Joinery and furniture shops keep asking us for a bigger dust collector, so let's do a two-stage cyclone: chips drop out first, filter bags catch the fine dust, and the cleaned air goes back into the room. It stands indoors and runs all shift on dry wood, with planers and saws working at the same time. I expect about 200 a year.

It has to take five 4 inch hoses (102 mm) with at least 25 m/s in each when all five are open, or the chips settle. Some customers already have a 13 inch main duct (330 mm) and must be able to connect that instead of the hoses. The supply is 460 V, 60 Hz, three-phase, fused for a motor of 7.5 kW at most. Chips go into the open-head steel drums that these shops already use: 220 litres, 590 mm across, 903 mm high, about 60 kg when full. I want room for at least 400 litres between emptyings, shared evenly, and the operator should be able to correct the sharing from outside while it runs. One person has to get a full drum out. The fine dust has to leave closed up, so nobody breathes it, and changing that container mustn't need tools.

Floor space is 3.3 x 2.1 m, with 4.3 m clear height and a concrete floor that can be drilled. It travels in crates and is put together on site, so no rigid piece over 1.8 m long. Many of these shops are on an upper floor, so please aim for under 300 kg with empty drums.

## Design

**What 25 m/s in five hoses asks of the fan**

A hose of 102 mm slips over its port and has a bore of 0.0082 m². Five of them at 25 m/s need 1.02 m³/s, about 3,700 m³/h.

A two-pole motor turns at about 3,500 rpm on 60 Hz. An impeller of 406 mm keyed straight to its shaft has a tip speed of π × 0.406 × 3,500 / 60 = 74 m/s, with no belt to maintain. I estimate 4,800 m³/h at 3.2 kPa. That is 1.33 m³/s × 3.2 kPa = 4.3 kW in the air, or 6.6 kW at the shaft at 65 % efficiency, which leaves a 7.5 kW motor 0.9 kW with five ports.

The ten blades lean backward. They are S355, because each is thrown outward with about 5.9 kN.

**Chips must not meet the impeller**

The fan could push the air through the cyclone, but then every chip and stray screw would hit blades moving at up to 74 m/s. I put it after the cyclone, so that it sucks. Cyclone and drums are then below room pressure, and a leak draws air in instead of blowing dust out.

A fan on the floor beside the cyclone would be easier to service, but it would take floor space and need one duct down from the roof and another up to the filters. The 4.3 m of clear height lets me put the fan on the cyclone's roof instead, with the motor above it. The motor plate closes a hatch of 430 mm, which the impeller passes with 12 mm to spare all round, so motor and impeller lift out together.

**The cyclone**

The barrel is 860 mm across. The cone below it narrows to 410 mm over 849 mm, so its wall stands 15° from upright. The 330 mm inlet enters close to the barrel's wall. The five ports sit on a manifold that slips over this pipe and is held by three screws; without it, the pipe takes the main duct.

Cleaned air leaves through a central tube that starts 120 mm below the inlet. Four vanes in it stop the spin. It narrows from 300 to 242 mm and reaches into the impeller's 250 mm eye, with at least 3.5 mm of running gap.

With the ports shut, some 4.2 kPa on 0.58 m² pulls the roof down with 2.4 kN. Six bolts round the tube tie the 3 mm roof to the fan housing.

**400 litres in 220 litre drums**

One drum is too small, so the outlet forks to two. Each chute is a tapered pipe, leaning 54.5° from upright, that ends in a 303 mm spout. A flap on a spindle hangs in the throat. Outside, a hand screw moves its lever 7 mm down or 6 mm up on an arm of 28 mm, which turns the flap about 14° and 12°. A spring takes up the play and a lock nut holds the setting.

Each drum stands on a folded base with four 40 kg castors. A flexible hose joins spout and lid. The lid's rim overlaps the drum by 12.5 mm, so a lift of 20 mm frees the drum, and the hose allows 84 mm.

**Two filters, and dust that leaves in a bag**

Two felt sleeves of 600 mm, 2,175 mm long, give 2 × π × 0.6 × 2.175 = 8.2 m² plus their tops. One filter with the same felt and length would be 1,200 mm across and twice as heavy, which makes it awkward to unhook 3.6 m above the floor. Even the lighter ones must be hung and unhooked from a platform with guard rails, not a ladder. The list of site equipment names one with its floor 2 m up, which puts the hook 1.6 m above the user's feet.

The discharge runs from 360 x 260 mm to a round and forks to two 229 mm spouts. Each filter is clamped on a ring with three legs. Below it a polyethylene bag stands on the floor, sealed to the ring by two over-centre bands, which open by hand. A funnel in the ring keeps settled dust from being blown up again.

The bag has to be tied before its mouth comes off the ring. Above 600 mm of dust, 540 mm stay free below the ring. Drawn in to a knot halfway, the film takes 2 × √(291² + 270²) = 794 mm, so 254 mm must be spare. A bag of 1,524 mm has 21 mm to spare, one of 1,829 mm has 326 mm. This hangs outside as a fold between the two bands, where dust can't bury it. With the fan stopped, the user opens the lower band, ties the freed film below the ring and only then opens the upper band. The bag must be changed before the dust stands higher than 600 mm, which can be felt through the film.

A hanger carries each filter, taken as 10 kg when caked. At the end of its strut the 16 x 3 mm arm sees 100 N × 620 mm, or about 180 MPa, which calls for S355. The 18 mm pin takes all 1,151 mm, or about 200 MPa, so it is S355 too.

**A stand that fits the crate**

Three legs leave a wide gap on each side, and one drum rolls out through each. A leg in one piece would be 2.56 m long. I split it at 1.52 m and join the halves in a sleeve. The upper ends bear directly on the cone's upper flange, inside sockets welded to it, so the weight passes by the 1.5 mm cone. Head, cone and chip outlet weigh an estimated 230 kg, about 750 N a leg, or 2.4 MPa in a 50.8 x 2 mm tube. Braces join the sleeves at 1.5 m, above the drum lids.

**Making 200 a year**

This number suits laser cutting, rolling, folding and welding, without deep-drawing tools. Barrel, cone and ducts are therefore shapes that unroll flat. The square-to-round is four panels, each a flat triangle with two rolled wings. Lids and funnels are spun. Legs are sawn from stock tube. Flanges are 4 mm plate, joined by M8 serrated bolts with sealant. The steelwork is powder coated with threads masked; the flap's parts are zinc plated.

Motor, starter, drums, hoses, clamps, castors, bags and screws are bought.

**Putting it together**

1. Put the upper legs into the cone's sockets, add sleeves and lower legs, bolt on the braces and anchor the feet.
2. Bolt the chip outlet with its flap under the cone, then fit the adjuster.
3. Join barrel, fan housing and the motor with its impeller into one head, and bolt it on the cone.
4. Add manifold, air outlet and starter.
5. Hang hoses and lids, and roll in the drums.
6. Fit hangers, rings, bags and filters.
7. Fit the earth and bonding wires, and check rotation and leaks.

**Check against the brief**

- Hose speed: to be tested. The estimate is 1.33 / 0.0409 = 33 m/s with all five open.
- Five 102 mm hoses or a 330 mm duct: met in size. A rigid duct needs its own coupling, which isn't included and must be added.
- Supply: met, with a 7.5 kW, 460 V motor. Its load with the 330 mm duct in place of the ports is to be tested; above 7.5 kW, the duct needs a damper.
- Chips: not shown. Of 440 litres nominal, uneven filling and the heaps' slopes may cost more than 40. Measure this before release; if so, flap or chutes must change.
- Even sharing: adjustable from outside while running; how evenly it fills is to be tested.
- One person, one drum: to be tested. The lid has no catch for its raised position, so it must be held up while the drum starts to roll. A catch must be added to hold it.
- Fine dust: changing the bag without tools is met. Closed up is met for up to 600 mm of dust, as the bag has 326 mm of film to spare and the knot takes 254 mm. How much dust escapes from the film above the knot, and from the filter through the open ring until the next bag is on, is to be tested.
- Air fit for the room: to be tested with the chosen felt.
- All shift: not shown. The felt, about 8.8 m² with the tops, takes 4,800 / 8.8 = 545 m³/h per m² and has no shaker. How long it lasts between cleanings has to be worked out; more felt may be needed.
- Dry dust indoors: open. Wires drain static, but protection against fire and explosion has to be worked out.
- Space: met, 2,956 x 1,901 x 3,840 mm. The drums roll out beyond this on two sides, so it needs a free aisle at each.
- Longest rigid piece: met, about 1.53 m, a lower leg with its foot.
- Mass: missed. I specify 292 kg, but the pieces add up to an estimated 356 kg with drums. Losing 56 kg takes lighter steelwork throughout, so I ask the buyer: is 356 kg acceptable?

Weak spots that stay open:

- The estimated 4.2 kPa at shut ports is short of the 5.5 kPa I specify, so long, narrow ducts will lose flow. An impeller for 5.5 kPa, about 465 mm, would overload the motor, so I ask the buyer whether 4.2 kPa will do.
- The inlet is wider than the space round the central tube, and about 45 mm of its bore points at that tube. If tests show chips in the filters, it must become tall and narrow.
- The chutes' lowest line slopes only 31.5° from level. Unless a trial shows that chips slide there, it must become 45°, which costs about 80 mm of height that we have.
- Drum and lid weigh about 191 N. Over the hose's 0.072 m², suction above 2.7 kPa, which I expect in the drums with three ports open or fewer, lifts an empty drum until the lid meets the spout. It stays sealed and settles when the fan stops. Its drop can crush a foot, so a spring catch on each spout must hold the lid down on both sides of the hose while the fan runs, or the drum tilts.
- Unanchored, the machine tips at 9°, so the floor anchors are not optional.
- The impeller needs a final trim on a balancing machine.

**Still to do**

The model that follows lacks these changes; all three points hold up its release.

1. Size the lid catches for shut ports.
2. Get the buyer's answers on weight and suction.
3. Settle the open points above.

design.py (build123d, millimetres) builds the pieces and their assembly, and ends with product, the parts list, where each made piece names the folder of its shop programs. Part 1 of 2:

FILE: design.py
"""Two-stage cyclone dust collector, 7.5 kW, with two chip drums and two felt filters."""
from functools import cache
from math import asin, atan, atan2, cos, degrees, hypot, pi, radians, sin, sqrt, tan

from build123d import *


# Stock, holes, the gap in a seam that is to be welded, and room for two coats of powder
DUCT_T, SHELL_T, FAN_T, BASE_T, STRIP_T, PLATE_T, HEAVY_T, THICK_T = 1.2, 1.5, 2, 2.5, 3, 4, 6, 8
M5_HOLE, M6_HOLE, M8_HOLE, M12_HOLE, PILOT, VENT, FIT, COAT = 5.5, 6.6, 9, 13.5, 3.2, 5, 0.05, 0.15
WELD_NUT = {6: (11, 5, 8), 8: (14, 6.5, 10.5)}  # DIN 929: across flats, height, hole in the tube

# Cyclone: the two flange joints, barrel, inlet and vortex tube
BARREL_D, BARREL_Z, ROOF_Z = 860, 2530, 3188
BIG_FLANGE_D, BIG_CIRCLE, BIG_BOLTS = 994, 928, 16
THROAT_D, THROAT_Z = 410, 1673
SMALL_FLANGE_D, SMALL_CIRCLE, SMALL_BOLTS = 510, 460, 8
CONE_H, BARREL_H = BARREL_Z - THROAT_Z - 2 * PLATE_T, ROOF_Z - STRIP_T - BARREL_Z - PLATE_T
CONE_RISE = CONE_H - 0.4  # its square top edge tilts up to the flange
INLET_D, INLET_X, INLET_Z, INLET_END = 330, -255, 2985, 608  # 13 inch duct
VORTEX_D, VORTEX_Z, EYE_GAP, EYE_LAP, EYE_CIRCLE, EYE_BOLTS = 300, 2700, 4, 10, 370, 6
VANES, VANE_Z, VANE_H = 4, 20, 250
CABLE_D, CLIP_ANGLE, CLIP_HEIGHTS, CLIP_ARM = 16, 174, (150, 590), 16

# Manifold: five ports for 4 inch hose
COLLAR_L, COLLAR_PLAY, LOCK_AT, LOCK_ANGLES = 98, 2, 25, (0, 120, 240)  # a slip joint with three screws
COLLAR_Y = INLET_END - COLLAR_L  # pushed on until its plate meets the pipe's end
PORTS, PORT_D, PORT_L, PORT_SPLAY, TAPER_L, TAPER_ANGLE = 5, 101.6, 65, 60, 190, 12
CAP_GRIP = 0.8  # a cap is this much smaller than its port

# Fan housing: a scroll of three arcs and a tongue, and the discharge
FAN_H, DUCT_Y, DUCT_W, FLANGE_X, FLANGE_RIM, BOLT_RIM = 260, -250, 360, 448, 34, 22
FAN_TOP, DUCT_Z = ROOF_Z + FAN_H, ROOF_Z + FAN_H / 2
SCROLL_H = FAN_H - FAN_T - STRIP_T  # the top cheek carries the motor, and is thicker
SCROLL_X, SCROLL_R, TONGUE_R, LAND = 20, (413, 355, 320), 20, 3
PLATE_D, PLATE_CIRCLE, PLATE_SCREWS, HATCH_D = 500, 462, 12, 430
LUG_W, LUG_L, LUG_HOLE, STRAP_L, STRAP_HOLE = 36, 34, 21, 72, 20
DUCT_BOLTS = [(u * (DUCT_W / 2 + BOLT_RIM), v * (FAN_H / 2 + BOLT_RIM)) for u, v in
              [(u, v) for u in (-1, -1 / 3, 1 / 3, 1) for v in (-1, 1)] + [(-1, 0), (1, 0)]]

# Motor, IEC 132 B5: spigot 230, four holes on 265, shaft 38 k6 x 80 with M12 x 28 in its end, key 10 x 8
MOTOR_Z, MOTOR_D, MOTOR_H, MOTOR_FOOT = FAN_TOP + HEAVY_T, 300, 386, 20
SPIGOT_D, MOTOR_CIRCLE, SHAFT_D, SHAFT_L, SHAFT_THREAD = 230, 265, 38, 80, 28
GLAND_D, GLAND_L, GLAND_X, GLAND_Y, GLAND_Z = 34, 28, 118, 30, 50  # PG 25 glands, and their places on the starter
KEY_W, KEY_H, KEY_L, KEY_SEAT, KEYWAY = 10, 8, 56, 14, 22.3
IMPELLER_D, BLADES, BLADE_H, EYE_D = 406, 10, 90, 250
BLADE_ROOT, BLADE_LEAD, BLADE_R, BLADE_ARC = 127, 48, 400, 11.5
TENON_L, TENON_H, BALANCE_D, BALANCE_AT = 24, 3, 8, 180
HUB_D, HUB_L, HUB_SEAT, HUB_STEP, HUB_SCREW = 70, 82, 64, 16, 42
HUB_BORE, NOSE_D, NOSE_L, PULLER_CIRCLE, PULLER_L = SHAFT_D + 0.04, 43, 3, 51, 12  # the bore is 38 F7
DISC_Z = MOTOR_Z - HUB_L + HUB_STEP - PLATE_T
SHROUD_Z = DISC_Z - BLADE_H - PLATE_T
VORTEX_L = SHROUD_Z + EYE_LAP - VORTEX_Z
PLATE_EARTH = Rot(0, 0, 150) * Pos(195, 0, 0)

# Stand: lengths run along the leaning leg from the floor
LEGS, FOOT_R, LEAN = (60, 180, 300), 880, 9.3
LEG_D, LEG_WALL, SLEEVE_D, SLEEVE_WALL = 50.8, 2, 60.3, 4
KNEE, SLEEVE_L, SOCKET_AT, GUSSET_L = 1520, 510, 2250, 280
FOOT_D, ANCHOR_CIRCLE, ANCHOR_D = 155, 124, 12  # for M10 floor anchors
# Screws (along the tube, round it): those at 0 pass through a hole in the leg and pin it, those at 90 press out its play
SLEEVE_SCREWS = [(20, 90), (195, 0), (315, 0), (490, 90)]
SOCKET_SCREWS = [(30, 90), (255, 0)]
BRACE_FLAT, BRACE_EYE, EAR_BASE, EAR_R, EAR_L, EAR_HOLE, EAR_W = 40, 18, 24, 4.5, 50, 35, 50
EAR_BEND = 90 - degrees(atan(tan(radians(30)) / cos(radians(LEAN))))
SWITCH_AT, SWITCH_W, SWITCH_H, SWITCH_HOLES, SWITCH_EARTH = 1120, 150, 236, [(102, -35), (-102, 35)], (0, 66)

# Chip outlet, flap and its adjuster
NECK_H, DRUM_Y, CHUTE_Z, CHUTE_LEAN, CHUTE_FLARE = 113, 360, 1228, 54.5, 4  # the axes of chute and spout cross at CHUTE_Z
HOSE_D, HOSE_L, HOSE_SKEW = 305, 177, 10  # 12 inch hose as fitted: pushed up to the chute, and further on its outer side
HOSE_RIB, HOSE_CUFF, CLAMP_AT, CLAMP_W = 10, 26, 6, 12
SPOUT_D = HOSE_D - 2  # the hose slips on
COLLAR_Z = THROAT_Z - PLATE_T - NECK_H
SPINDLE_D, SPINDLE_Z, BOSS_D, BOSS_L = 12, 1643, 24, 16
BUSH_BORE, BOSS_BORE, SPINDLE_L = SPINDLE_D + 0.5, SPINDLE_D + 0.3, 496
FLAP_W, FLAP_H, FLAP_CLIP, LEVER_X, LEVER_ARM = 384, 110, 70, -275, 28
TAB_L, TAB_W, BRACKET_L, BRACKET_W, KNOB_Z = 36, 26, 84, 30, 19
SPRING_WIRE, SPRING_D, SPRING_FREE, SPRING_COILS = 1.35, 12, 50, 11
SPRING_L = THROAT_Z + PLATE_T - 1.6 - SPINDLE_Z - PLATE_T / 2

# Drums on castors
DRUM_D, DRUM_H, HOOPS, LID_D, LID_RIM, LID_CORNER, LID_COLLAR = 590, 903, (374, 674), 604, 21, 3, 38
CASTOR_H, WHEEL_D, CASTOR_AT, CASTOR_HOLES, TRAIL = 75, 50, 200, (48, 48), 18
BASE_W, BASE_LIP, BASE_TURNS = 636, 20, (-12.5, -30)
SEAL_T, SEAL_SQUEEZE = 10, 3  # as the suction squeezes it, some 500 N on a lid
DRUM_Z = CASTOR_H + BASE_T
LID_Z = DRUM_Z + DRUM_H + SEAL_T - SEAL_SQUEEZE + SHELL_T
# The hose folds up between its clamps, from 114 to 30, as the lid is lifted; the drum rolls out from LID_CLEAR on
LIFT, LID_CLEAR = 84, 20
SPOUT_Z = LID_Z - PLATE_T + LID_COLLAR + LIFT
HOSE_Z, HOSE_TOP_CUFF = LID_Z + 2, SPOUT_Z + HOSE_RIB

# Air outlet: square-to-round, fork plate, two gores, and two branches for 9 inch necks
ROUND_D, ROUND_L, PANEL_LAND, PANEL_R = 374, 112, 8, (60, 130)  # the radii to which the wings of top and side panel run out
BRANCH_D, FORK, FORK_X, SPOUT_L, FILTER_GAP = 228.6, 45, 548, 135, 380
GORE, BRANCH_AT = 33, 137  # a gore leaves the plate at this angle, and meets its branch this far from the fork
FORK_PLATE_X, BRANCH_L = FLANGE_X + PLATE_T + ROUND_L + FAN_T, FILTER_GAP / sin(radians(FORK))
ELBOW_X = FORK_X + BRANCH_L * cos(radians(FORK))

# Filters, their rings and hangers
FILTER_D, FILTER_X, FILTER_TOP, FILTER_Z, FELT_T, CROWN_R, SEAM = 600, 1485, 3570, 1315, 2, 50, 12
NECK_X, NECK_D, BAND_W, BAND_AT = 995, 240, 25, 4
CLOTH_T, CUFF_T, CUFF_H, SEAT_D, LIP = 1, 5, 42, 587, 3  # a lip this high keeps the filter's cuff on its seat
SQUEEZE = 0.4  # the clamps press hose and felt in this much
LOOP_W, LOOP_T, LOOP_R, LOOP_FOOT, LOOP_H, LOOP_SPAN = 25, 1.5, 4, 28, 52, 66
RING_D, RING_Z, RING_H, BAG_D, BAG_TOP, BAG_R = 575, 1140, 163, 582, 1212, 120
FOLD_R, FOLD_L = 307, 140  # the bag's spare film hangs outside the lever of its lower band
FUNNEL_D, FUNNEL_H, FUNNEL_SEAT, FUNNEL_CORNER = 290, 110, 50, 4
PAD_Z, PAD_H, PAD_ARC, PAD_SCREW = 1258, 40, 15, 5
PROP_D, PROP_OUT, PROP_R, PROP_BEND, SHOE_D = 25.4, 15, 40, 83.5, 60
RING_TURNS = (-4, 28)
HANGER_X, PIN_D, PIN_L, PIN_WELD = 350, 18, 190, 50
POST_D, POST_WALL, POST_L, POST_FLAT, POST_SCREW = 22, 1.5, 182, 10, 42
ARM_D, ARM_WALL, ARM_BACK, STRUT_D, STRUT_DROP, STRUT_REACH, STRUT_END = 16, 3, 17, 8, 108, 495, 20
HOOK_D, HOOK_OUT, HOOK_IN, HOOK_R, HOOK_DIP = 9, 100, 30, 20, 50
ARM_Z, HANGER_Y = FAN_TOP + POST_L + ARM_D / 2, DUCT_W / 2 + PIN_D / 2
ARM_REACH = hypot(FILTER_X - HANGER_X, FILTER_GAP - HANGER_Y)

UP = (Align.CENTER, Align.CENTER, Align.MIN)
DOWN = (Align.CENTER, Align.CENTER, Align.MAX)
CUT, FLIP = Mode.SUBTRACT, Rot(180, 0, 0)


# ---- Common features

def polar(count, circle=0, start=0):
    return [Rot(0, 0, start + 360 * i / count) * Pos(circle / 2, 0, 0) for i in range(count)]


def radial(z, angle=0, r=0):
    """A place on a round piece, with its z pointing outward."""
    return Rot(0, 0, angle) * Pos(r, 0, z) * Rot(0, 90, 0)


def path(*steps):
    """A centre line that starts along +x: a number is a straight, a pair (radius, angle) a bend."""
    at, way = Vector(), Vector(1, 0)
    with BuildLine() as line:
        for step in steps:
            edge = JernArc(at, way, *step) if isinstance(step, tuple) else Line(at, at + way * step)
            at, way = edge @ 1, edge % 1
    return line.wire()


def strip(steps, thickness, width, holes=()):
    """Sheet bent along a path; a hole is (length along the path, diameter)."""
    line = path(*steps)
    with BuildPart() as p:
        with BuildSketch(Plane.YZ):
            Rectangle(thickness, width)
        sweep(path=line)
        for at, d in holes:
            with Locations(Plane(line @ (at / line.length), z_dir=(line % (at / line.length)).cross(Vector(0, 0, 1)))):
                Cylinder(d / 2, 2 * thickness, mode=CUT)
    return p.part


def bent(steps, d, wall=0):
    with BuildPart() as p:
        with BuildSketch(Plane.YZ):
            Circle(d / 2)
            if wall:
                Circle(d / 2 - wall, mode=CUT)
        sweep(path=path(*steps))
    return p.part


def disc(d, thickness, bore=0, holes=(), hole=0):
    with BuildPart() as p:
        with BuildSketch():
            Circle(d / 2)
            if bore:
                Circle(bore / 2, mode=CUT)
            if holes:
                with Locations(*holes):
                    Circle(hole / 2, mode=CUT)
        extrude(amount=thickness)
    return p.part


def tube(d, wall, length, holes=(), hole=0):
    """A hole is (height, angle) and goes through one wall."""
    with BuildPart() as p:
        add(disc(d, length, d - 2 * wall))
        if holes:
            with Locations(*[radial(*at) for at in holes]):
                Cylinder(hole / 2, d, align=UP, mode=CUT)
    return p.part


def skin(body, wall):
    """The curved face of a body as sheet with square edges: inside it, or outside if wall is negative."""
    with BuildPart() as p:
        thicken(body.faces().filter_by(GeomType.PLANE, reverse=True).sort_by(SortBy.AREA)[-1], -wall)
    return p.part


def spun(points, wall, radius):
    """A round shell whose inside runs through the points (r, z), with rounded corners."""
    with BuildPart() as p:
        with BuildSketch(Plane.XZ):
            with BuildLine():
                FilletPolyline(*points, radius=radius)
                offset(amount=wall, side=Side.RIGHT)
            make_face()
        revolve(axis=Axis.Z)
    return p.part


def flattened(d, wall, length, flat, both=True):
    """Tube with its upper end, or both, pressed shut, which widens them."""
    wide, rounded = pi * (d - wall) / 2 + wall, flat + 1.2 * d
    with BuildPart() as p:
        for less, mode in ((0, Mode.ADD), (2 * wall - 0.05, CUT)):
            shut, full = (wide - less, 2 * wall - less), (d + 0.1 - less, d - less)
            lower = [(flat, shut), (rounded, full)] if both else [(0, full)]
            for z, size in (*lower, (length - rounded, full), (length - flat, shut)):
                with BuildSketch(Plane.XY.offset(z)):
                    SlotOverall(*size, rotation=90)
            loft(ruled=True, mode=mode)
        with Locations(*[(0, 0, z) for z in [0] * both + [length - flat]]):
            Box(2 * wall, wide, flat, align=UP)
    return p.part


def mitre(z, angle, d, end=1):
    """The plane that ends a duct at z, long on the +x side, set back so that its square edge clears the next duct."""
    slope = tan(radians(angle))
    return Plane((0, 0, z - end * slope * (DUCT_T + FIT) / 2), z_dir=(slope * (1 - DUCT_T / d), 0, -end))


# ---- Cyclone

BIG_HOLES = polar(BIG_BOLTS, BIG_CIRCLE)
SOCKET_HOLE = BIG_HOLES.pop(BIG_BOLTS // 2)  # lies over a leg's socket, and takes a weld nut


def make_barrel_flange():
    with BuildPart() as p:
        add(disc(BIG_FLANGE_D, PLATE_T, BARREL_D - 6, BIG_HOLES, M8_HOLE))
        with Locations(SOCKET_HOLE):
            Hole(WELD_NUT[8][2] / 2)
    return p.part


def make_throat_flange():
    return disc(SMALL_FLANGE_D, PLATE_T, THROAT_D - 6, polar(SMALL_BOLTS, SMALL_CIRCLE), M8_HOLE)


def make_cone():
    with BuildPart() as p:
        Cone(THROAT_D / 2, BARREL_D / 2, CONE_RISE, align=UP)
    return skin(p.part, SHELL_T)


INLET = Pos(INLET_X, 0, INLET_Z - BARREL_Z - PLATE_T) * Rot(-90, 0, 0)
CLIPS = [radial(at, CLIP_ANGLE, BARREL_D / 2) for at in CLIP_HEIGHTS]


def make_barrel():
    with BuildPart() as p:
        Cylinder(BARREL_D / 2, BARREL_H, align=UP)
        with Locations(INLET):
            Cylinder(INLET_D / 2 - SHELL_T, INLET_END, align=UP, mode=CUT)
        with Locations(radial(BARREL_H + STRIP_T - STRAP_HOLE, -90, BARREL_D / 2)):
            Cylinder(WELD_NUT[8][2] / 2, 10, mode=CUT)
        with Locations(*CLIPS):
            Cylinder(PILOT / 2, 10, mode=CUT)
    return skin(p.part, SHELL_T)


def make_inlet_pipe():
    with BuildPart() as p:
        Cylinder(INLET_D / 2 - SHELL_T, INLET_END, align=UP)
        with Locations(INLET.inverse()):
            Cylinder(BARREL_D / 2 + FIT, BARREL_H, align=UP, mode=CUT)
    with BuildPart() as pipe:
        add(skin(p.part, -SHELL_T))
        with Locations(*[radial(COLLAR_Y + LOCK_AT, angle - 90, INLET_D / 2) for angle in LOCK_ANGLES]):
            Cylinder(PILOT / 2, 10, mode=CUT)
    return pipe.part


def vortex_r(z):
    return (VORTEX_D + (EYE_D - 2 * EYE_GAP - VORTEX_D) * z / VORTEX_L) / 2


def make_vortex_tube():
    # Leads the cleaned air up from below the inlet, and narrows to enter the impeller's eye
    with BuildPart() as p:
        Cone(vortex_r(0), vortex_r(VORTEX_L), VORTEX_L, align=UP)
    return skin(p.part, SHELL_T)


def make_swirl_vane():
    # Four make a cross in the vortex tube, which stops the air's spin before the impeller
    with BuildPart() as p:
        with BuildSketch():
            Polygon((0, 0), *[(vortex_r(VANE_Z + z) - SHELL_T - FIT, z) for z in (0, VANE_H)], (0, VANE_H), align=None)
        extrude(amount=SHELL_T)
    return p.part


def make_roof():
    # Weld nuts under it hold the fan housing, also round the vortex tube, so that suction cannot draw it away
    bolts = [Pos((at * Pos(LUG_HOLE, 0, 0)).position) for at in ROOF_LUGS]
    bore = 2 * (vortex_r(ROOF_Z - STRIP_T - VORTEX_Z) + FIT)
    return disc(BARREL_D, STRIP_T, bore, bolts + polar(EYE_BOLTS, EYE_CIRCLE), WELD_NUT[8][2])


# ---- Inlet manifold

SPLAY = Rot(0, PORT_SPLAY, 0)
MANIFOLD_D = INLET_D + 2 * DUCT_T + COLLAR_PLAY
TAPER_R = PORT_D / 2 + TAPER_L * tan(radians(TAPER_ANGLE))


def make_manifold_collar():
    return tube(MANIFOLD_D, DUCT_T, COLLAR_L, [(LOCK_AT, angle) for angle in LOCK_ANGLES], M5_HOLE)


def make_manifold_plate():
    # Closes the collar between the five tapers
    with BuildPart() as p:
        Cylinder(MANIFOLD_D / 2, FAN_T, align=DOWN)
        mouth = section(SPLAY * Solid.make_cone(TAPER_R - 2, PORT_D / 2 - 2, TAPER_L), Plane.XY, mode=Mode.PRIVATE)
        with BuildSketch():
            with Locations(*polar(PORTS)):
                add(mouth)
        extrude(amount=-FAN_T, mode=CUT)
    return p.part


def make_port_taper():
    with BuildPart() as p:
        Cone(TAPER_R, PORT_D / 2, TAPER_L, align=UP)
        for wall in (Plane.XY, Plane.XZ.rotated((0, 0, 180 / PORTS)), Plane.ZX.rotated((0, 0, -180 / PORTS))):
            split(bisect_by=Plane(SPLAY.inverse() * wall.offset(FIT).location))
    return skin(p.part, DUCT_T)


def make_port():
    return tube(PORT_D, DUCT_T, PORT_L)


# ---- Fan housing

R1, R2, R3 = SCROLL_R
WALL_Y = DUCT_W / 2 - FAN_T / 2
MIDDLE = Vector(SCROLL_X - R1 + R2, DUCT_Y - WALL_Y + R1 + LAND)  # centre of the second arc
LAST = MIDDLE + (LAND, R2 - R3)  # centre of the third
TONGUE = asin((LAST.Y - TONGUE_R - DUCT_Y - WALL_Y) / hypot(R3 + TONGUE_R, LAND)) - atan(LAND / (R3 + TONGUE_R))
SCROLL = [FLANGE_X - PLATE_T - SCROLL_X, (R1, -90), LAND, (R2, -90), LAND, (R3, -90 - degrees(TONGUE)), LAND,
          (TONGUE_R, 90 + degrees(TONGUE)), FLANGE_X - PLATE_T - LAST.X - (R3 + TONGUE_R) * cos(TONGUE) + LAND * sin(TONGUE)]
SCROLL_START = Pos(FLANGE_X - PLATE_T, DUCT_Y - WALL_Y) * Rot(0, 0, 180)
ROOF_LUGS = [Pos(centre) * Rot(0, 0, angle) * Pos(r + FAN_T / 2 + FIT, 0, 0)
             for centre, r, angle in ((LAST, R3, 0), (LAST, R3, 75), (MIDDLE, R2, 150))]
LUG_R = 1.5 * STRIP_T
LUG_LEG = LUG_L - LUG_R - STRIP_T / 2
ROOF_LUG = [LUG_LEG, (LUG_R, 90), LUG_LEG]


def make_scroll():
    return strip(SCROLL, FAN_T, SCROLL_H)


def cheek(thickness, bore, holes):
    with BuildPart() as p:
        with BuildSketch():
            with BuildLine():
                add(SCROLL_START * path(*SCROLL))
                Line((FLANGE_X - PLATE_T, DUCT_Y - WALL_Y), (FLANGE_X - PLATE_T, DUCT_Y + WALL_Y))
            make_face()
            Circle(bore / 2, mode=CUT)
            with Locations(*holes):
                Circle(M8_HOLE / 2, mode=CUT)
        extrude(amount=thickness, dir=(0, 0, 1))
    return p.part


def make_top_cheek():
    return cheek(STRIP_T, HATCH_D, polar(PLATE_SCREWS, PLATE_CIRCLE))


def make_bottom_cheek():
    return cheek(FAN_T, 2 * vortex_r(ROOF_Z - VORTEX_Z) + 2, polar(EYE_BOLTS, EYE_CIRCLE))


def make_screw_ring():
    # Tapped M8, under the top cheek
    return disc(2 * PLATE_CIRCLE - HATCH_D, THICK_T, HATCH_D, polar(PLATE_SCREWS, PLATE_CIRCLE), 8)


def make_duct_flange():
    with BuildPart() as p:
        with BuildSketch():
            RectangleRounded(DUCT_W + 2 * FLANGE_RIM, FAN_H + 2 * FLANGE_RIM, 3)
            RectangleRounded(DUCT_W - 2 * STRIP_T, FAN_H - 2 * STRIP_T, 2, mode=CUT)
            with Locations(*DUCT_BOLTS):
                Circle(M8_HOLE / 2, mode=CUT)
        extrude(amount=PLATE_T)
    return p.part


def make_roof_lug():
    return strip(ROOF_LUG, STRIP_T, LUG_W, [(LUG_L - LUG_HOLE, M8_HOLE)])


def make_side_lug():
    with BuildPart() as p:
        with BuildSketch():
            RectangleRounded(STRAP_L, LUG_W, 2)
            with Locations((STRAP_HOLE, 0)):
                Circle(M8_HOLE / 2, mode=CUT)
        extrude(amount=STRIP_T)
    return p.part


def make_motor_plate():
    with BuildPart() as p:
        add(disc(PLATE_D, HEAVY_T, SPIGOT_D + 0.5, polar(PLATE_SCREWS, PLATE_CIRCLE), M8_HOLE))
        with Locations(*polar(4, MOTOR_CIRCLE, 45)):
            Hole(M12_HOLE / 2)
        with Locations(PLATE_EARTH):  # tapped M5 for the earth wire
            Hole(5 / 2)
    return p.part


# ---- Impeller: backward-curved, turning anticlockwise from above; welded first, and then bored true
# At 3500 rpm the rim runs at 74 m/s: some 4800 m3/h at 3.2 kPa through the five ports for 6.6 kW, and 4.2 kPa shut off.

BLADE = [8, (BLADE_R, -BLADE_ARC), 8]

BLADE_PLACES = [at * Rot(0, 0, -BLADE_LEAD) for at in polar(BLADES, 2 * BLADE_ROOT)]
TENON = Pos(path(*BLADE) @ 0.5) * Rot(0, 0, -BLADE_ARC / 2)
PULLER_HOLES = polar(2, PULLER_CIRCLE, 90)

def make_hub():
    with BuildPart() as p:
        Cylinder(HUB_SEAT / 2, HUB_STEP, align=UP)
        with Locations((0, 0, HUB_STEP)):
            Cylinder(HUB_D / 2, HUB_L - HUB_STEP - NOSE_L, align=UP)
        chamfer(p.edges().group_by(Axis.Z)[0] + p.edges().group_by(Axis.Z)[-1], 1)
        Cylinder(NOSE_D / 2, HUB_L, align=UP)  # only this nose bears on the shaft's shoulder
        Hole(HUB_BORE / 2)
        chamfer(p.edges().filter_by(GeomType.CIRCLE).sort_by(SortBy.RADIUS)[:2], 1)
        Box(KEYWAY, KEY_W, HUB_L, align=(Align.MIN, Align.CENTER, Align.MIN), mode=CUT)
        with Locations(radial(HUB_SCREW)):
            Cylinder(8 / 2, HUB_D, align=UP, mode=CUT)
        with Locations(*PULLER_HOLES):  # tapped M6 for a puller
            Cylinder(6 / 2, PULLER_L, align=UP, mode=CUT)
            Cylinder(5 / 2, PULLER_L + 3, align=UP, mode=CUT)
    return p.part


def slotted(bore, holes=()):
    """A plate of the impeller, with the slots that place the blades' tenons and are welded shut."""
    with BuildPart() as p:
        add(disc(IMPELLER_D, PLATE_T, bore, holes, BALANCE_D))
        with Locations(*[at * TENON * Pos(0, -0.1) for at in BLADE_PLACES]):
            Box(TENON_L + 0.2, PLATE_T + 0.4, PLATE_T, align=UP, mode=CUT)
    return p.part


def make_impeller_disc():
    # The hole offsets the hub's screw and nut
    return slotted(HUB_SEAT + 0.2, [Pos(BALANCE_AT, 0)])


def make_blade():
    with BuildPart() as p:
        add(strip(BLADE, PLATE_T, BLADE_H + 2 * TENON_H))
        with BuildSketch(Plane(TENON * Plane.XZ.location)):
            Rectangle(IMPELLER_D, BLADE_H)
            Rectangle(TENON_L, BLADE_H + 2 * TENON_H)
        extrude(amount=BLADE_H, both=True, mode=Mode.INTERSECT)
    return p.part


def make_shroud():
    return slotted(EYE_D)


def make_retaining_washer():
    # Bridges the hub's bore under the shaft screw, which is tightened to 35 N m
    return disc(60, THICK_T, M12_HOLE)


# ---- Stand

LEG = Pos(FOOT_R, 0, 0) * Rot(0, -LEAN, 0)
LEG_START, LEG_END = [height / cos(radians(LEAN)) for height in (HEAVY_T, BARREL_Z - PLATE_T)]  # from the foot to the cone's flange
UPPER_L, SOCKET_L = LEG_END - KNEE, LEG_END - SOCKET_AT
EAR = [EAR_L, (EAR_R, -EAR_BEND), EAR_BASE, (EAR_R, -EAR_BEND), EAR_L]
EAR_HOLES = [EAR_L - EAR_HOLE, path(*EAR).length - EAR_L + EAR_HOLE]
BRACE_LUG = LEG * Pos(-SLEEVE_D / 2 - STRIP_T / 2, 0, KNEE) * Rot(0, 0, EAR_BEND - 90) * Pos(-(path(*EAR) @ 0.5))
BRACE_SEAT = BRACE_LUG * Pos(EAR_HOLES[0], STRIP_T / 2 + SHELL_T, 0)  # middle of a brace's eye
BRACE_WAY = Vector(1, 0).rotate(Axis.Z, 150)
BRACE_L = 2 * (BRACE_EYE - BRACE_SEAT.position.dot(BRACE_WAY))
LEG_SCREWS = [(KNEE - SLEEVE_L / 2 + at, angle) for at, angle in SLEEVE_SCREWS] + [(SOCKET_AT + at, angle) for at, angle in SOCKET_SCREWS]
LOWER_HOLES = [(at, angle) for at, angle in LEG_SCREWS if angle == 0 and at < KNEE]
UPPER_HOLES = [(at - KNEE, angle) for at, angle in LEG_SCREWS if angle == 0 and at > KNEE]


def make_lower_leg():
    with BuildPart() as p:
        add(tube(LEG_D, LEG_WALL, KNEE, LOWER_HOLES, M8_HOLE))
        split(bisect_by=Plane(LEG.inverse() * Pos(FOOT_R, 0, HEAVY_T)))
    return p.part


def under_flange(d, wall, length, holes, hole):
    """A leaning tube, mitred at its top to lie flat under the cone's flange."""
    with BuildPart() as p:
        add(tube(d, wall, length + d, holes, hole))
        split(bisect_by=Plane(Pos(0, 0, length) * Rot(0, LEAN, 0)), keep=Keep.BOTTOM)
    return p.part


def make_upper_leg():
    # Its end bears on the flange, inside the socket
    return under_flange(LEG_D, LEG_WALL, UPPER_L, UPPER_HOLES, M8_HOLE)


def make_leg_sleeve():
    return tube(SLEEVE_D, SLEEVE_WALL, SLEEVE_L, SLEEVE_SCREWS, WELD_NUT[8][2])


def make_socket():
    # Welded to the flange on both flanks, so that the head's weight passes by the cone's thin sheet
    return under_flange(SLEEVE_D, SLEEVE_WALL, SOCKET_L, SOCKET_SCREWS, WELD_NUT[8][2])


def make_foot():
    return disc(FOOT_D, HEAVY_T, 0, polar(3, ANCHOR_CIRCLE), ANCHOR_D)


def make_gusset():
    outer = [(LEG * Pos(-SLEEVE_D / 2, 0, SOCKET_AT + s)).position for s in (4, GUSSET_L - 4)]
    flare = (BARREL_D - THROAT_D) / 2 / CONE_RISE
    inner = [(THROAT_D / 2 + FIT + flare * (at.Z - THROAT_Z - PLATE_T), at.Z) for at in outer[::-1]]
    with BuildPart() as p:
        with BuildSketch(Pos(0, -BARREL_Z)):
            Polygon(*[(at.X, at.Z) for at in outer], *inner, align=None)
        extrude(amount=PLATE_T)
    return p.part


def make_brace_lug():
    return strip(EAR, STRIP_T, EAR_W, [(at, M8_HOLE) for at in EAR_HOLES])


def make_brace():
    # The pressed ends are wider than the tube
    with BuildPart() as p:
        add(flattened(LEG_D, SHELL_T, BRACE_L, BRACE_FLAT))
        with Locations(radial(BRACE_EYE), radial(BRACE_L - BRACE_EYE)):
            Cylinder(M8_HOLE / 2, 10, mode=CUT)
        with Locations(radial(BRACE_L / 2, 90, LEG_D / 2)):  # drains the wash
            Cylinder(VENT / 2, 10, mode=CUT)
    return p.part


def make_switch_plate():
    # Tapped M5 for the starter and the earth wire
    with BuildPart() as p:
        with BuildSketch():
            RectangleRounded(SWITCH_H, SWITCH_W, 8)
            with Locations(*SWITCH_HOLES, SWITCH_EARTH):
                Circle(5 / 2, mode=CUT)
        extrude(amount=HEAVY_T)
    return p.part


# ---- Chip outlet

LEANING, FLARING = radians(CHUTE_LEAN), radians(CHUTE_FLARE)
CHUTE = Pos(DRUM_Y, 0, CHUTE_Z) * Rot(0, -CHUTE_LEAN, 0)
CHUTE_ENDS = [(SPOUT_D / 2 / cos(FLARING) + z * tan(FLARING), z) for z in (-SPOUT_D / 3, 2 * DRUM_Y - SPOUT_D / 3)]  # (r, z)
MITRE_TILT = degrees(atan(sin(LEANING) / (cos(LEANING) + cos(FLARING))))
MITRE_DROP = SPOUT_D / 2 * sin(FLARING) / (cos(LEANING) + cos(FLARING))


def make_outlet_collar():
    return tube(THROAT_D, DUCT_T, NECK_H, [(SPINDLE_Z - COLLAR_Z, angle) for angle in (0, 180)], BOSS_D + 0.3)


def chute_body(less=0):
    (r0, z0), (r1, z1) = CHUTE_ENDS
    return Solid.make_cone(r0 - less, r1 - less, z1 - z0, Plane.XY.offset(z0))


def make_outlet_floor():
    # Closes the collar round the two chutes
    with BuildPart() as p:
        Cylinder(THROAT_D / 2, FAN_T, align=DOWN)
        mouth = section(Pos(0, 0, FAN_T - COLLAR_Z) * CHUTE * chute_body(2 * DUCT_T), Plane.XY, mode=Mode.PRIVATE)
        with BuildSketch():
            add(mouth)
            split(bisect_by=Plane.YZ)
            mirror(about=Plane.YZ)
        extrude(amount=-FAN_T, dir=(0, 0, 1), mode=CUT)
    return p.part


def make_left_chute():
    # Half of a round pipe that tapers a little; the two pipes meet in a curved crotch under the collar's floor
    with BuildPart() as p:
        add(chute_body())
        split(bisect_by=mitre(-MITRE_DROP, CHUTE_LEAN - MITRE_TILT, SPOUT_D, -1))
        for wall in (Plane.YZ.offset(DUCT_T / 4), Plane.YX.offset(FAN_T + FIT - COLLAR_Z), Plane.ZX.offset(FIT)):
            split(bisect_by=Plane(CHUTE.inverse() * wall.location))
    return skin(p.part, DUCT_T)


def make_right_chute():
    return mirror(make_left_chute(), Plane.XZ)


def make_chip_spout():
    with BuildPart() as p:
        Cylinder(SPOUT_D / 2, SPOUT_D, align=UP)
        split(bisect_by=mitre(CHUTE_Z - MITRE_DROP - SPOUT_Z, MITRE_TILT, SPOUT_D))
    return skin(p.part, DUCT_T)


# ---- Flap that shares the chips between the drums, and its adjuster

def make_flap():
    with BuildPart() as p:
        with BuildSketch():
            Rectangle(FLAP_W, FLAP_H, align=(Align.CENTER, Align.MAX))
            chamfer(vertices().group_by(Axis.Y)[0], FLAP_CLIP)
        extrude(amount=STRIP_T)
    return p.part


def make_spindle():
    with BuildPart() as p:
        Cylinder(SPINDLE_D / 2, SPINDLE_L, align=UP)
    return p.part


def make_spindle_bush():
    return disc(BOSS_D, BOSS_L, BUSH_BORE)


def make_flap_boss():
    return tube(BOSS_D, (BOSS_D - BOSS_BORE) / 2, BOSS_L, [(BOSS_L / 2, 0)], 6)


def make_lever_tab():
    with BuildPart() as p:
        with BuildSketch():
            Rectangle(TAB_W, TAB_L, align=(Align.CENTER, Align.MIN))
            fillet(vertices().group_by(Axis.Y)[-1], 4)
            with Locations((0, LEVER_ARM - BOSS_D / 2)):
                SlotOverall(12, 8.6, rotation=90, mode=CUT)
        extrude(amount=PLATE_T)
    return p.part


def make_adjuster_bracket():
    # Tapped M8 for the hand screw
    with BuildPart() as p:
        with BuildSketch():
            with Locations((BRACKET_L / 2 - BRACKET_W / 2 - 4, 0)):
                RectangleRounded(BRACKET_L, BRACKET_W, 4)
            Circle(8 / 2, mode=CUT)
        extrude(amount=THICK_T)
    return p.part


def make_flap_spring():
    return tube(SPRING_D, SPRING_WIRE, SPRING_L)


# ---- Drum lids and bases

LID = [(SPOUT_D / 2 + 2 * FIT, SHELL_T), (LID_D / 2 - SHELL_T, SHELL_T), (LID_D / 2 - SHELL_T, LID_RIM)]
EARTH = Rot(0, 0, -135) * Pos(190, 0, 0)  # screw for the wire that drains static across the hose
DRUM_EARTH = radial(LID_Z - 120, 135, DRUM_D / 2)
BASE_BEND = 1.5 * BASE_T
BASE_FLAT = BASE_W - 2 * BASE_BEND - BASE_T
LIP_L = BASE_FLAT * tan(pi / 8)
CASTORS = [at * Rot(0, 0, -BASE_TURNS[0] - 90 * i) for i, at in enumerate(polar(4, 2 * CASTOR_AT))]


def make_drum_lid():
    with BuildPart() as p:
        add(spun(LID, SHELL_T, LID_CORNER))
        with Locations(EARTH):
            Hole(PILOT / 2)
    return p.part


def make_lid_collar():
    return tube(SPOUT_D, DUCT_T, LID_COLLAR)


def make_lid_seal():
    return disc(DRUM_D + 4, SEAL_T, DRUM_D - 26)


def castor_holes():
    return [at * hole for at in polar(4, 2 * CASTOR_AT) for hole in GridLocations(*CASTOR_HOLES, 2, 2).local_locations]


def make_drum_base():
    lip = strip([1, (BASE_BEND, 90), BASE_LIP], BASE_T, LIP_L)
    with BuildPart() as p:
        with BuildSketch():
            RegularPolygon(BASE_FLAT / 2, 8, major_radius=False, rotation=22.5)
            with Locations(*castor_holes()):  # tapped M5
                Circle(5 / 2, mode=CUT)
        extrude(amount=BASE_T)
        with Locations(*[at * Pos(-1, 0, BASE_T / 2) * Rot(90, 0, 0) for at in polar(4, BASE_FLAT)]):
            add(lip)
    return p.part


# ---- Air outlet

MOUTH_W, MOUTH_H = DUCT_W - 2 * DUCT_T, FAN_H - 2 * DUCT_T
TOP_PANEL, SIDE_PANEL = (MOUTH_W, MOUTH_H, *PANEL_R), (MOUTH_H, MOUTH_W, *PANEL_R[::-1])
BRANCH = Pos(0, 0, FORK_X - FORK_PLATE_X) * Rot(0, FORK, 0)  # from the face of the fork plate
GORE_END = BRANCH * Pos(0, 0, BRANCH_AT) * Rot(0, GORE - FORK, 0)


def panel_ends(w, h, r):
    """The rounded rectangles (z, width, height, radius) between which a panel's inner face runs."""
    return (0, w + 2 * r, h, r), (ROUND_L, ROUND_D, ROUND_D, (ROUND_D - PANEL_LAND) / 2)


def panel(w, h, r, next_r):
    """One side of the square-to-round: a flat triangle with two rolled wings, which meet those of the next panels in sharp corners."""
    with BuildPart() as body:
        for z, *outline in panel_ends(w, h, r):
            with BuildSketch(Plane.XY.offset(z)):
                RectangleRounded(*outline)
        loft(ruled=True)
        for s in (-1, 1):
            corner = Vector(s * w / 2, h / 2)
            inward = Vector(s * r, next_r).cross(Vector(s * ROUND_D / 2, ROUND_D / 2, ROUND_L) - corner) * -s
            split(bisect_by=Plane(corner, z_dir=inward).offset(FIT))
        split(bisect_by=Plane.XY.offset(DUCT_T * sin(atan((ROUND_D - h) / 2 / ROUND_L)) + FIT))  # its square edge clears the flange
    with BuildPart() as p:
        add(Solid.thicken(Shell(body.faces().filter_by(lambda face: face.normal_at().Y > 0.5)), DUCT_T))
    return p.part


def make_transition_top():
    # The corners bow out a little, as sheet can be rolled but not twisted
    return panel(*TOP_PANEL)


def make_transition_side():
    return panel(*SIDE_PANEL)


def make_fork_plate():
    with BuildPart() as p:
        Cylinder(ROUND_D / 2, FAN_T, align=DOWN)
        mouth = section(GORE_END * Cylinder(BRANCH_D / 2 - 2 * DUCT_T, 2 * BRANCH_D, mode=Mode.PRIVATE), Plane.XY, mode=Mode.PRIVATE)
        with BuildSketch():
            add(mouth)
            split(bisect_by=Plane.YZ)
            mirror(about=Plane.YZ)
        extrude(amount=-FAN_T, dir=(0, 0, 1), mode=CUT)
    return p.part


def make_gore():
    with BuildPart() as p:
        Cylinder(BRANCH_D / 2, 2 * BRANCH_D)
        split(bisect_by=mitre(0, (FORK - GORE) / 2, BRANCH_D).rotated((0, 0, 180)))
        for wall in (Plane.YZ.offset(FIT), Plane.XY.offset(DUCT_T / 4)):
            split(bisect_by=Plane(GORE_END.inverse() * wall.location))
    return skin(p.part, DUCT_T)


def make_branch():
    with BuildPart() as p:
        Cylinder(BRANCH_D / 2, BRANCH_L + BRANCH_D, align=UP)
        split(bisect_by=mitre(BRANCH_L, FORK / 2, BRANCH_D))
        split(bisect_by=mitre(BRANCH_AT, (FORK - GORE) / 2, BRANCH_D, -1).rotated((0, 0, 180)))
    return skin(p.part, DUCT_T)


def make_air_spout():
    with BuildPart() as p:
        Cylinder(BRANCH_D / 2, BRANCH_D, align=UP)
        split(bisect_by=mitre(SPOUT_L, FORK / 2, BRANCH_D))
    return skin(p.part, DUCT_T)


# ---- Filters: sewn from flat felt and cloth; a cuff of thick felt at each mouth seals under its band

def lapped(d, t):
    """The path of cloth round a circle: its end rides up over its start, and laps it by the seam."""
    r, ramp = (d - t) / 2, 10 * FELT_T
    run = sqrt((r - ramp + t + FIT) ** 2 - (r - ramp) ** 2)
    angle = degrees(atan(run / (r - ramp)))
    return [1, (r, 360 - angle), run, (ramp, angle), SEAM]


SLEEVE_Z, SLEEVE_R, NECK_R = FILTER_Z + CUFF_H - SEAM, (FILTER_D - FELT_T) / 2, (NECK_D - CLOTH_T) / 2
SLEEVE, SLEEVE_H = lapped(FILTER_D, FELT_T), FILTER_TOP - CROWN_R - SLEEVE_Z
SLEEVE_AT = Pos(0, 0, SLEEVE_Z + SLEEVE_H / 2) * Rot(0, 0, 225) * Pos(-1, -SLEEVE_R)
NECK, NECK_REACH = lapped(NECK_D, CLOTH_T), FILTER_X - NECK_X - CUFF_H + 2 * SEAM  # from its mouth to the axis of its saddle
NECK_L = NECK_REACH - FILTER_D / 2 + NECK_D / 4
NECK_AT = Pos(0, 0, CUFF_H - SEAM + NECK_L / 2) * Rot(0, 0, 90) * Pos(-1, -NECK_R)
LOOP_RISE = LOOP_H - 2 * LOOP_R
LOOP = [LOOP_FOOT, (LOOP_R, 90), LOOP_RISE, (LOOP_R, -90), LOOP_SPAN, (LOOP_R, -90), LOOP_RISE, (LOOP_R, 90), LOOP_FOOT]
CROWN_D, NECK_CUFF_D = FILTER_D - 2 * FELT_T, NECK_D - 2 * CLOTH_T


def make_filter_sleeve():
    r = NECK_D / 2
    with BuildPart() as p:
        add(strip(SLEEVE, FELT_T, SLEEVE_H))
        for out in (SLEEVE_R / 2, 2 * SLEEVE_R):  # the opening for the neck, square to the felt all round
            with BuildSketch(Plane(SLEEVE_AT.inverse() * radial(DUCT_Z, 180, out))):
                Ellipse(r, out * tan(asin(r / SLEEVE_R)))
        loft(mode=CUT)
    return p.part


def make_filter_cuff():
    return tube(CROWN_D, CUFF_T, CUFF_H)


def make_neck_cuff():
    return tube(NECK_CUFF_D, CUFF_T, CUFF_H)


def make_filter_crown():
    # One round panel of felt, stretched to the shape that the air gives it
    with BuildPart() as p:
        Cylinder(CROWN_D / 2, CROWN_R + SEAM, align=UP)
        fillet(p.edges().sort_by(Axis.Z)[-1], CROWN_R - FELT_T)
        offset(amount=-FELT_T, openings=p.faces().sort_by(Axis.Z)[0])
    return p.part


def make_filter_neck():
    # Cut to the sleeve's curve; its seam allowance reaches into the sleeve
    with BuildPart() as p:
        add(strip(NECK, CLOTH_T, NECK_L))
        with Locations(Pos(1, NECK_R, NECK_REACH - NECK_L / 2) * Rot(90, 0, 0)):
            Cylinder(FILTER_D / 2, FILTER_D, mode=CUT)
    return p.part


def make_filter_loop():
    return strip(LOOP, LOOP_T, LOOP_W)


# ---- Bag rings and their legs

PAD_R = RING_D / 2 + COAT + STRIP_T / 2
PAD = [1, (PAD_R, PAD_ARC), 1]
PAD_HOLES = [1 + PAD_R * radians(PAD_ARC / 2 + angle) for angle in (-PAD_SCREW, PAD_SCREW)]
FUNNEL_R, SEAT_TOP = SEAT_D / 2 - DUCT_T, FUNNEL_H + FUNNEL_SEAT
FUNNEL_SLOPE = FUNNEL_H / (FUNNEL_R - FUNNEL_D / 2)
FUNNEL_Z = RING_Z + RING_H + FIT + DUCT_T * hypot(1, FUNNEL_SLOPE) - FUNNEL_SLOPE * ((RING_D - FUNNEL_D) / 2 - FAN_T)
FUNNEL = [(FUNNEL_D / 2 - 2, 0), (FUNNEL_D / 2, 0), (FUNNEL_R, FUNNEL_H), (FUNNEL_R, SEAT_TOP),
          (FUNNEL_R + LIP, SEAT_TOP + 5), (FUNNEL_R + LIP, SEAT_TOP + 12)]
RING_EARTH, BAG_BAND_Z = radial(PAD_Z - RING_Z, 150, RING_D / 2), BAG_TOP - BAND_AT - BAND_W
BAG_SEAL_Z = BAG_BAND_Z - BAND_W - 12  # the lower band, which is opened first
PROP = [PROP_OUT, (PROP_R, -PROP_BEND), (PAD_Z - HEAVY_T / 2 - PROP_R * (1 - cos(radians(PROP_BEND)))) / sin(radians(PROP_BEND))]


def make_bag_ring():
    # The collecting bag stands on the floor, so its bands only have to seal
    holes = [(PAD_Z - RING_Z, leg + angle) for leg in (0, 120, 240) for angle in (-PAD_SCREW, PAD_SCREW)]
    with BuildPart() as p:
        add(tube(RING_D, FAN_T, RING_H, holes, M6_HOLE))
        with Locations(RING_EARTH):
            Cylinder(PILOT / 2, 10, mode=CUT)
    return p.part


def make_funnel():
    # Its rim is the filter's seat, with a lip above the band, and it keeps settled dust from being blown up again
    return spun(FUNNEL, DUCT_T, FUNNEL_CORNER)


def make_ring_leg():
    return bent(PROP, PROP_D, FAN_T)


def make_leg_pad():
    return strip(PAD, STRIP_T, PAD_H, [(at, M6_HOLE) for at in PAD_HOLES])


def make_leg_shoe():
    return disc(SHOE_D, HEAVY_T, PROP_D + 1.2)


# ---- Hangers, each for a caked filter of 10 kg

ARM_L = ARM_BACK + ARM_REACH - HOOK_OUT
HOOK_Z = ARM_Z - ARM_D / 2 + ARM_WALL + HOOK_D / 2 + FIT  # it lies on the bottom of the arm's bore
HOOK_DROP = HOOK_Z + HOOK_D / 2 - (FILTER_TOP + LOOP_H)  # the loop lies in the hook's bottom
HOOK_SLOPE = (HOOK_DROP - 2 * HOOK_R * (1 - cos(radians(HOOK_DIP)))) / sin(radians(HOOK_DIP))
HOOK_RUN = 2 * HOOK_R * sin(radians(HOOK_DIP)) + HOOK_SLOPE * cos(radians(HOOK_DIP)) + LOOP_W / 2

HOOK = [HOOK_IN + HOOK_OUT - HOOK_RUN, (HOOK_R, -HOOK_DIP), HOOK_SLOPE, (HOOK_R, HOOK_DIP), LOOP_W, (HOOK_R, 75), 24]

STRUT_RISE = atan(STRUT_DROP / STRUT_REACH)
STRUT = [hypot(STRUT_DROP, STRUT_REACH), (HOOK_R, -degrees(STRUT_RISE)), STRUT_END]
STRUT_FOOT = Pos(POST_D / 2 + STRUT_D / 2 * sin(STRUT_RISE), 0, POST_L - STRUT_D / 2 - STRUT_DROP - HOOK_R * (1 - cos(STRUT_RISE)))


def make_hanger_pin():
    with BuildPart() as p:
        Cylinder(PIN_D / 2, PIN_L, align=UP)
    return p.part


def make_hanger_post():
    with BuildPart() as p:
        add(flattened(POST_D, POST_WALL, POST_L, POST_FLAT, both=False))
        with Locations(radial(POST_SCREW)):
            Cylinder(WELD_NUT[6][2] / 2, POST_D, align=UP, mode=CUT)
    return p.part


def make_hanger_arm():
    return tube(ARM_D, ARM_WALL, ARM_L)


def make_hanger_hook():
    return bent(HOOK, HOOK_D)


def make_hanger_strut():
    return bent(STRUT, STRUT_D)


# ---- Bought parts

HEX = {5: (8, 3.5, 4.7), 6: (10, 4, 5.2), 8: (13, 5.3, 6.8), 12: (18, 7.5, 10.8)}  # across flats, head, nut


def hexagon(flats, height):
    with BuildPart() as p:
        Cylinder(flats / sqrt(3), height, align=UP)
        chamfer(p.edges().filter_by(GeomType.CIRCLE), flats / 14)
        with BuildSketch():
            RegularPolygon(flats / 2, 6, major_radius=False)
        extrude(amount=height, mode=Mode.INTERSECT)
    return p.part


@cache
def make_bolt(d, length):
    with BuildPart() as p:
        add(hexagon(*HEX[d][:2]))
        Cylinder(d / 2, length, align=DOWN)
    return p.part


@cache
def make_serrated(length=0):
    """M8 flange bolt DIN 6921, or without a length flange nut DIN 6923: their teeth lock them and bite through the coat."""
    with BuildPart() as p:
        add(hexagon(13, 8))
        Cylinder(18 / 2, 1.2, align=UP)
        if length:
            Cylinder(8 / 2, length, align=DOWN)
        else:
            Hole(8 / 2)
    return p.part


def make_weld_nut(d):
    flats, height, hole = WELD_NUT[d]
    with BuildPart() as p:
        add(hexagon(flats, height))
        Cylinder(hole / 2 - 0.1, 0.8, align=DOWN)
        Hole(d / 2)
    return p.part


@cache
def make_nut(d, collar=0, thin=False):
    flats, height = HEX[d][0], d / 2 if thin else HEX[d][2]
    with BuildPart() as p:
        add(hexagon(flats, height))
        if collar:
            Cylinder(0.45 * flats, height + collar, align=UP)
        Hole(d / 2)
    return p.part


def make_screw(d, length, head_d, head_h, key=0):
    """A round head with a hexagon socket, or with a cross recess."""
    with BuildPart() as p:
        Cylinder(head_d / 2, head_h, align=UP)
        fillet(p.edges().sort_by(Axis.Z)[-1], head_h / (10 if key else 2))
        Cylinder(d / 2, length, align=DOWN)
        with BuildSketch(Plane.XY.offset(head_h)):
            if key:
                RegularPolygon(key / 2, 6, major_radius=False)
            else:
                Rectangle(d, 1)
                Rectangle(1, d)
        extrude(amount=-head_h / 2, mode=CUT)
    return p.part


def make_set_screw():
    with BuildPart() as p:
        Cylinder(6 / 2, 10, align=DOWN)
        with BuildSketch():
            RegularPolygon(3 / 2, 6, major_radius=False)
        extrude(amount=-3.5, mode=CUT)
    return p.part


MOTOR_GLAND = Pos(-160, 55, 150) * Rot(-90, 0, 0)
CLIP_EYE = Pos(0, -CLIP_ARM, CABLE_D / 2 + 1) * Rot(0, 90, 0)
TIE_EYE = Pos((LEG_D + CABLE_D) / 2, 0, 0)


def make_motor():
    with BuildPart() as p:
        add(disc(MOTOR_D, MOTOR_FOOT, 0, polar(4, MOTOR_CIRCLE, 45), 14.5))
        Cylinder(SPIGOT_D / 2, 4, align=DOWN)
        Cylinder(115, MOTOR_H - 90, align=UP)
        with Locations(*[Pos(0, 0, 50) * at for at in polar(28, 255)]):  # cooling fins
            Box(31, 5, MOTOR_H - 140, align=UP)
        with Locations((0, 0, MOTOR_H)):  # fan cowl
            Cylinder(MOTOR_D / 2, 94, align=DOWN)
        fillet(p.edges().sort_by(Axis.Z)[-1], 32)
        with Locations((-148, 0, 190)):  # terminal box
            Box(76, 110, 146)
        with Locations(MOTOR_GLAND):
            Cylinder(GLAND_D / 2, GLAND_L, align=UP)
        for side in (-1, 1):  # lifting eyes
            with Locations(Pos(0, side * 127, 190) * Rot(90, 0, 0)):
                Cylinder(12, 36)
            with Locations((0, side * 160, 190)):
                Torus(17, 5)
        Cylinder(45, 8, mode=CUT)  # the end shield lies behind the flange's face
        Cylinder(22.6, 120, align=UP, mode=CUT)
    return p.part


def make_motor_shaft():
    with BuildPart() as p:
        Cylinder(22.5, 119, align=UP)
        Cylinder((SHAFT_D + 0.01) / 2, SHAFT_L, align=DOWN)
        with BuildSketch(Plane.YZ.offset(KEY_SEAT)):
            with Locations((0, -SHAFT_L / 2)):
                SlotOverall(KEY_L, KEY_W, rotation=90)
        extrude(amount=KEY_H, mode=CUT)
        with Locations((0, 0, -SHAFT_L)):
            Cylinder(12 / 2, SHAFT_THREAD, align=UP, mode=CUT)
    return p.part


def make_key():
    with BuildPart() as p:
        with BuildSketch(Plane.YZ):
            SlotOverall(KEY_L, KEY_W, rotation=90)
        extrude(amount=KEY_H)
    return p.part


def make_starter():
    # Magnetic starter with start and stop buttons and two glands
    with BuildPart() as p:
        Box(180, 110, 100, align=UP)
        fillet(p.edges().filter_by(Axis.Z), 10)
        Box(222, 90, 4, align=UP)
        with Locations(*SWITCH_HOLES):
            Hole(M5_HOLE / 2)
        with Locations((-25, 0, 100), (25, 0, 100)):
            Cylinder(14, 10, align=UP)
        with Locations(*[at * radial(GLAND_Z, 0, GLAND_X) * Pos(0, GLAND_Y, 0) for at in polar(2)]):
            Cylinder(GLAND_D / 2, GLAND_L, align=DOWN)
    return p.part


def make_hand_screw():
    # Star knob with an M8 x 65 stud
    with BuildPart() as p:
        Cylinder(8 / 2, 65, align=DOWN)
        Cylinder(10, 14, align=UP)
        with BuildSketch(Plane.XY.offset(14)):
            Circle(28)
            with PolarLocations(33, 8):
                Circle(8, mode=CUT)
        extrude(amount=14)
    return p.part


def make_drum():
    r = DRUM_D / 2
    with BuildPart() as p:
        with BuildSketch(Plane.XZ):
            hoops = [point for z in HOOPS for point in ((r, z - 6), (r + 5, z), (r, z + 6))]
            outside = [(r, 0), *hoops, (r, DRUM_H)]
            inside = [(x - 1, max(z, 16)) for x, z in outside[::-1]]
            rim = [(r - 10, DRUM_H), (r - 10, DRUM_H - 8), (r - 1, DRUM_H - 8)]
            Polygon(*outside, *rim, *inside[1:], (0, 16), (0, 15), (r - 5, 15), (r - 5, 0), align=None)
        revolve(axis=Axis.Z)
    return p.part


def film(points, thickness):
    """A thin round wall, outside the points (r, z)."""
    with BuildPart() as p:
        with BuildSketch(Plane.XZ):
            Polygon(*[(r + thickness, z) for r, z in points], *points[::-1], align=None)
        revolve(axis=Axis.Z)
    return p.part


def make_hose():
    # Drawn in on collar and spout under its two clamps
    r, tight, top = HOSE_D / 2, (SPOUT_D - SQUEEZE) / 2, HOSE_TOP_CUFF - HOSE_Z
    cuff = lambda z: [(r, z), (r, z + CLAMP_AT - 5), (tight, z + CLAMP_AT - 1), (tight, z + CLAMP_AT + CLAMP_W + 1), (r, z + CLAMP_AT + CLAMP_W + 5)]
    ribs = lambda z, count: [point for i in range(count) for point in ((r, z + i * HOSE_RIB), (r + 9, z + (i + 0.5) * HOSE_RIB))]
    with BuildPart() as p:
        add(film([*cuff(0), *ribs(HOSE_CUFF, int(top - HOSE_CUFF) // HOSE_RIB), *cuff(top), *ribs(top + HOSE_CUFF, 7)], 0.5))
        split(bisect_by=Plane.XY.offset(HOSE_L).rotated((0, -HOSE_SKEW, 0)), keep=Keep.BOTTOM)
    return p.part


def make_bag():
    # Between its two bands hangs a fold of spare film, with which the bag is tied before it comes off the ring
    r, tight, t = BAG_D / 2, RING_D / 2 - 0.1, 0.3
    start, low, high = RING_Z - 20, BAG_SEAL_Z + BAND_W + 4, BAG_BAND_Z - 3
    # (r, z) along one face of the film, and the way from there to its other face
    line = [(r, start, 1, 0), (tight, RING_Z + 3, 1, 0), (tight, low, 1, -1), (FOLD_R, low, -1, -1),
            (FOLD_R, low - FOLD_L, -1, -1), (FOLD_R + 4, low - FOLD_L, 1, -1), (FOLD_R + 4, high, 1, 1),
            (tight, high, 1, 1), (tight, BAG_TOP, 1, 0)]
    with BuildPart() as p:
        Cylinder(r + t, start, align=UP)
        fillet(p.edges().sort_by(Axis.Z)[0], BAG_R)
        offset(amount=-t, openings=p.faces().sort_by(Axis.Z)[-1])
        with BuildSketch(Plane.XZ):
            Polygon(*[(x + t * u, y + t * v) for x, y, u, v in line], *[(x, y) for x, y, u, v in line[::-1]], align=None)
        revolve(axis=Axis.Z)
    return p.part


def make_earth_clamp():
    # A pot magnet whose point pierces the drum's paint
    with BuildPart() as p:
        Cylinder(16, 8, align=UP)
        Cylinder(5, 20, align=UP)
    return p.part


def make_band(bore, width, lock):
    # A band clamp with its worm housing or over-centre lever, lock long
    with BuildPart() as p:
        add(tube(bore + 1.6, 0.8, width))
        with Locations((bore / 2 + 0.4, 0, 0)):
            Box(12, lock, width, align=(Align.MIN, Align.CENTER, Align.MIN))
    return p.part


def make_port_cap():
    with BuildPart() as p:
        Cylinder((PORT_D - CAP_GRIP) / 2 + 1.5, 1.5, align=UP)
        add(FLIP * tube(PORT_D - CAP_GRIP + 3, 1.5, 20))
    return p.part


def make_cable_clip():
    with BuildPart() as p:
        with Locations((0, 7, 0)):
            Box(12, CLIP_ARM + 7, 1.6, align=(Align.CENTER, Align.MAX, Align.MIN))
        Hole(M5_HOLE / 2)
        with Locations(CLIP_EYE):
            Cylinder(CABLE_D / 2 + 0.8, 12)
            Cylinder(CABLE_D / 2, 12, mode=CUT)
    return p.part
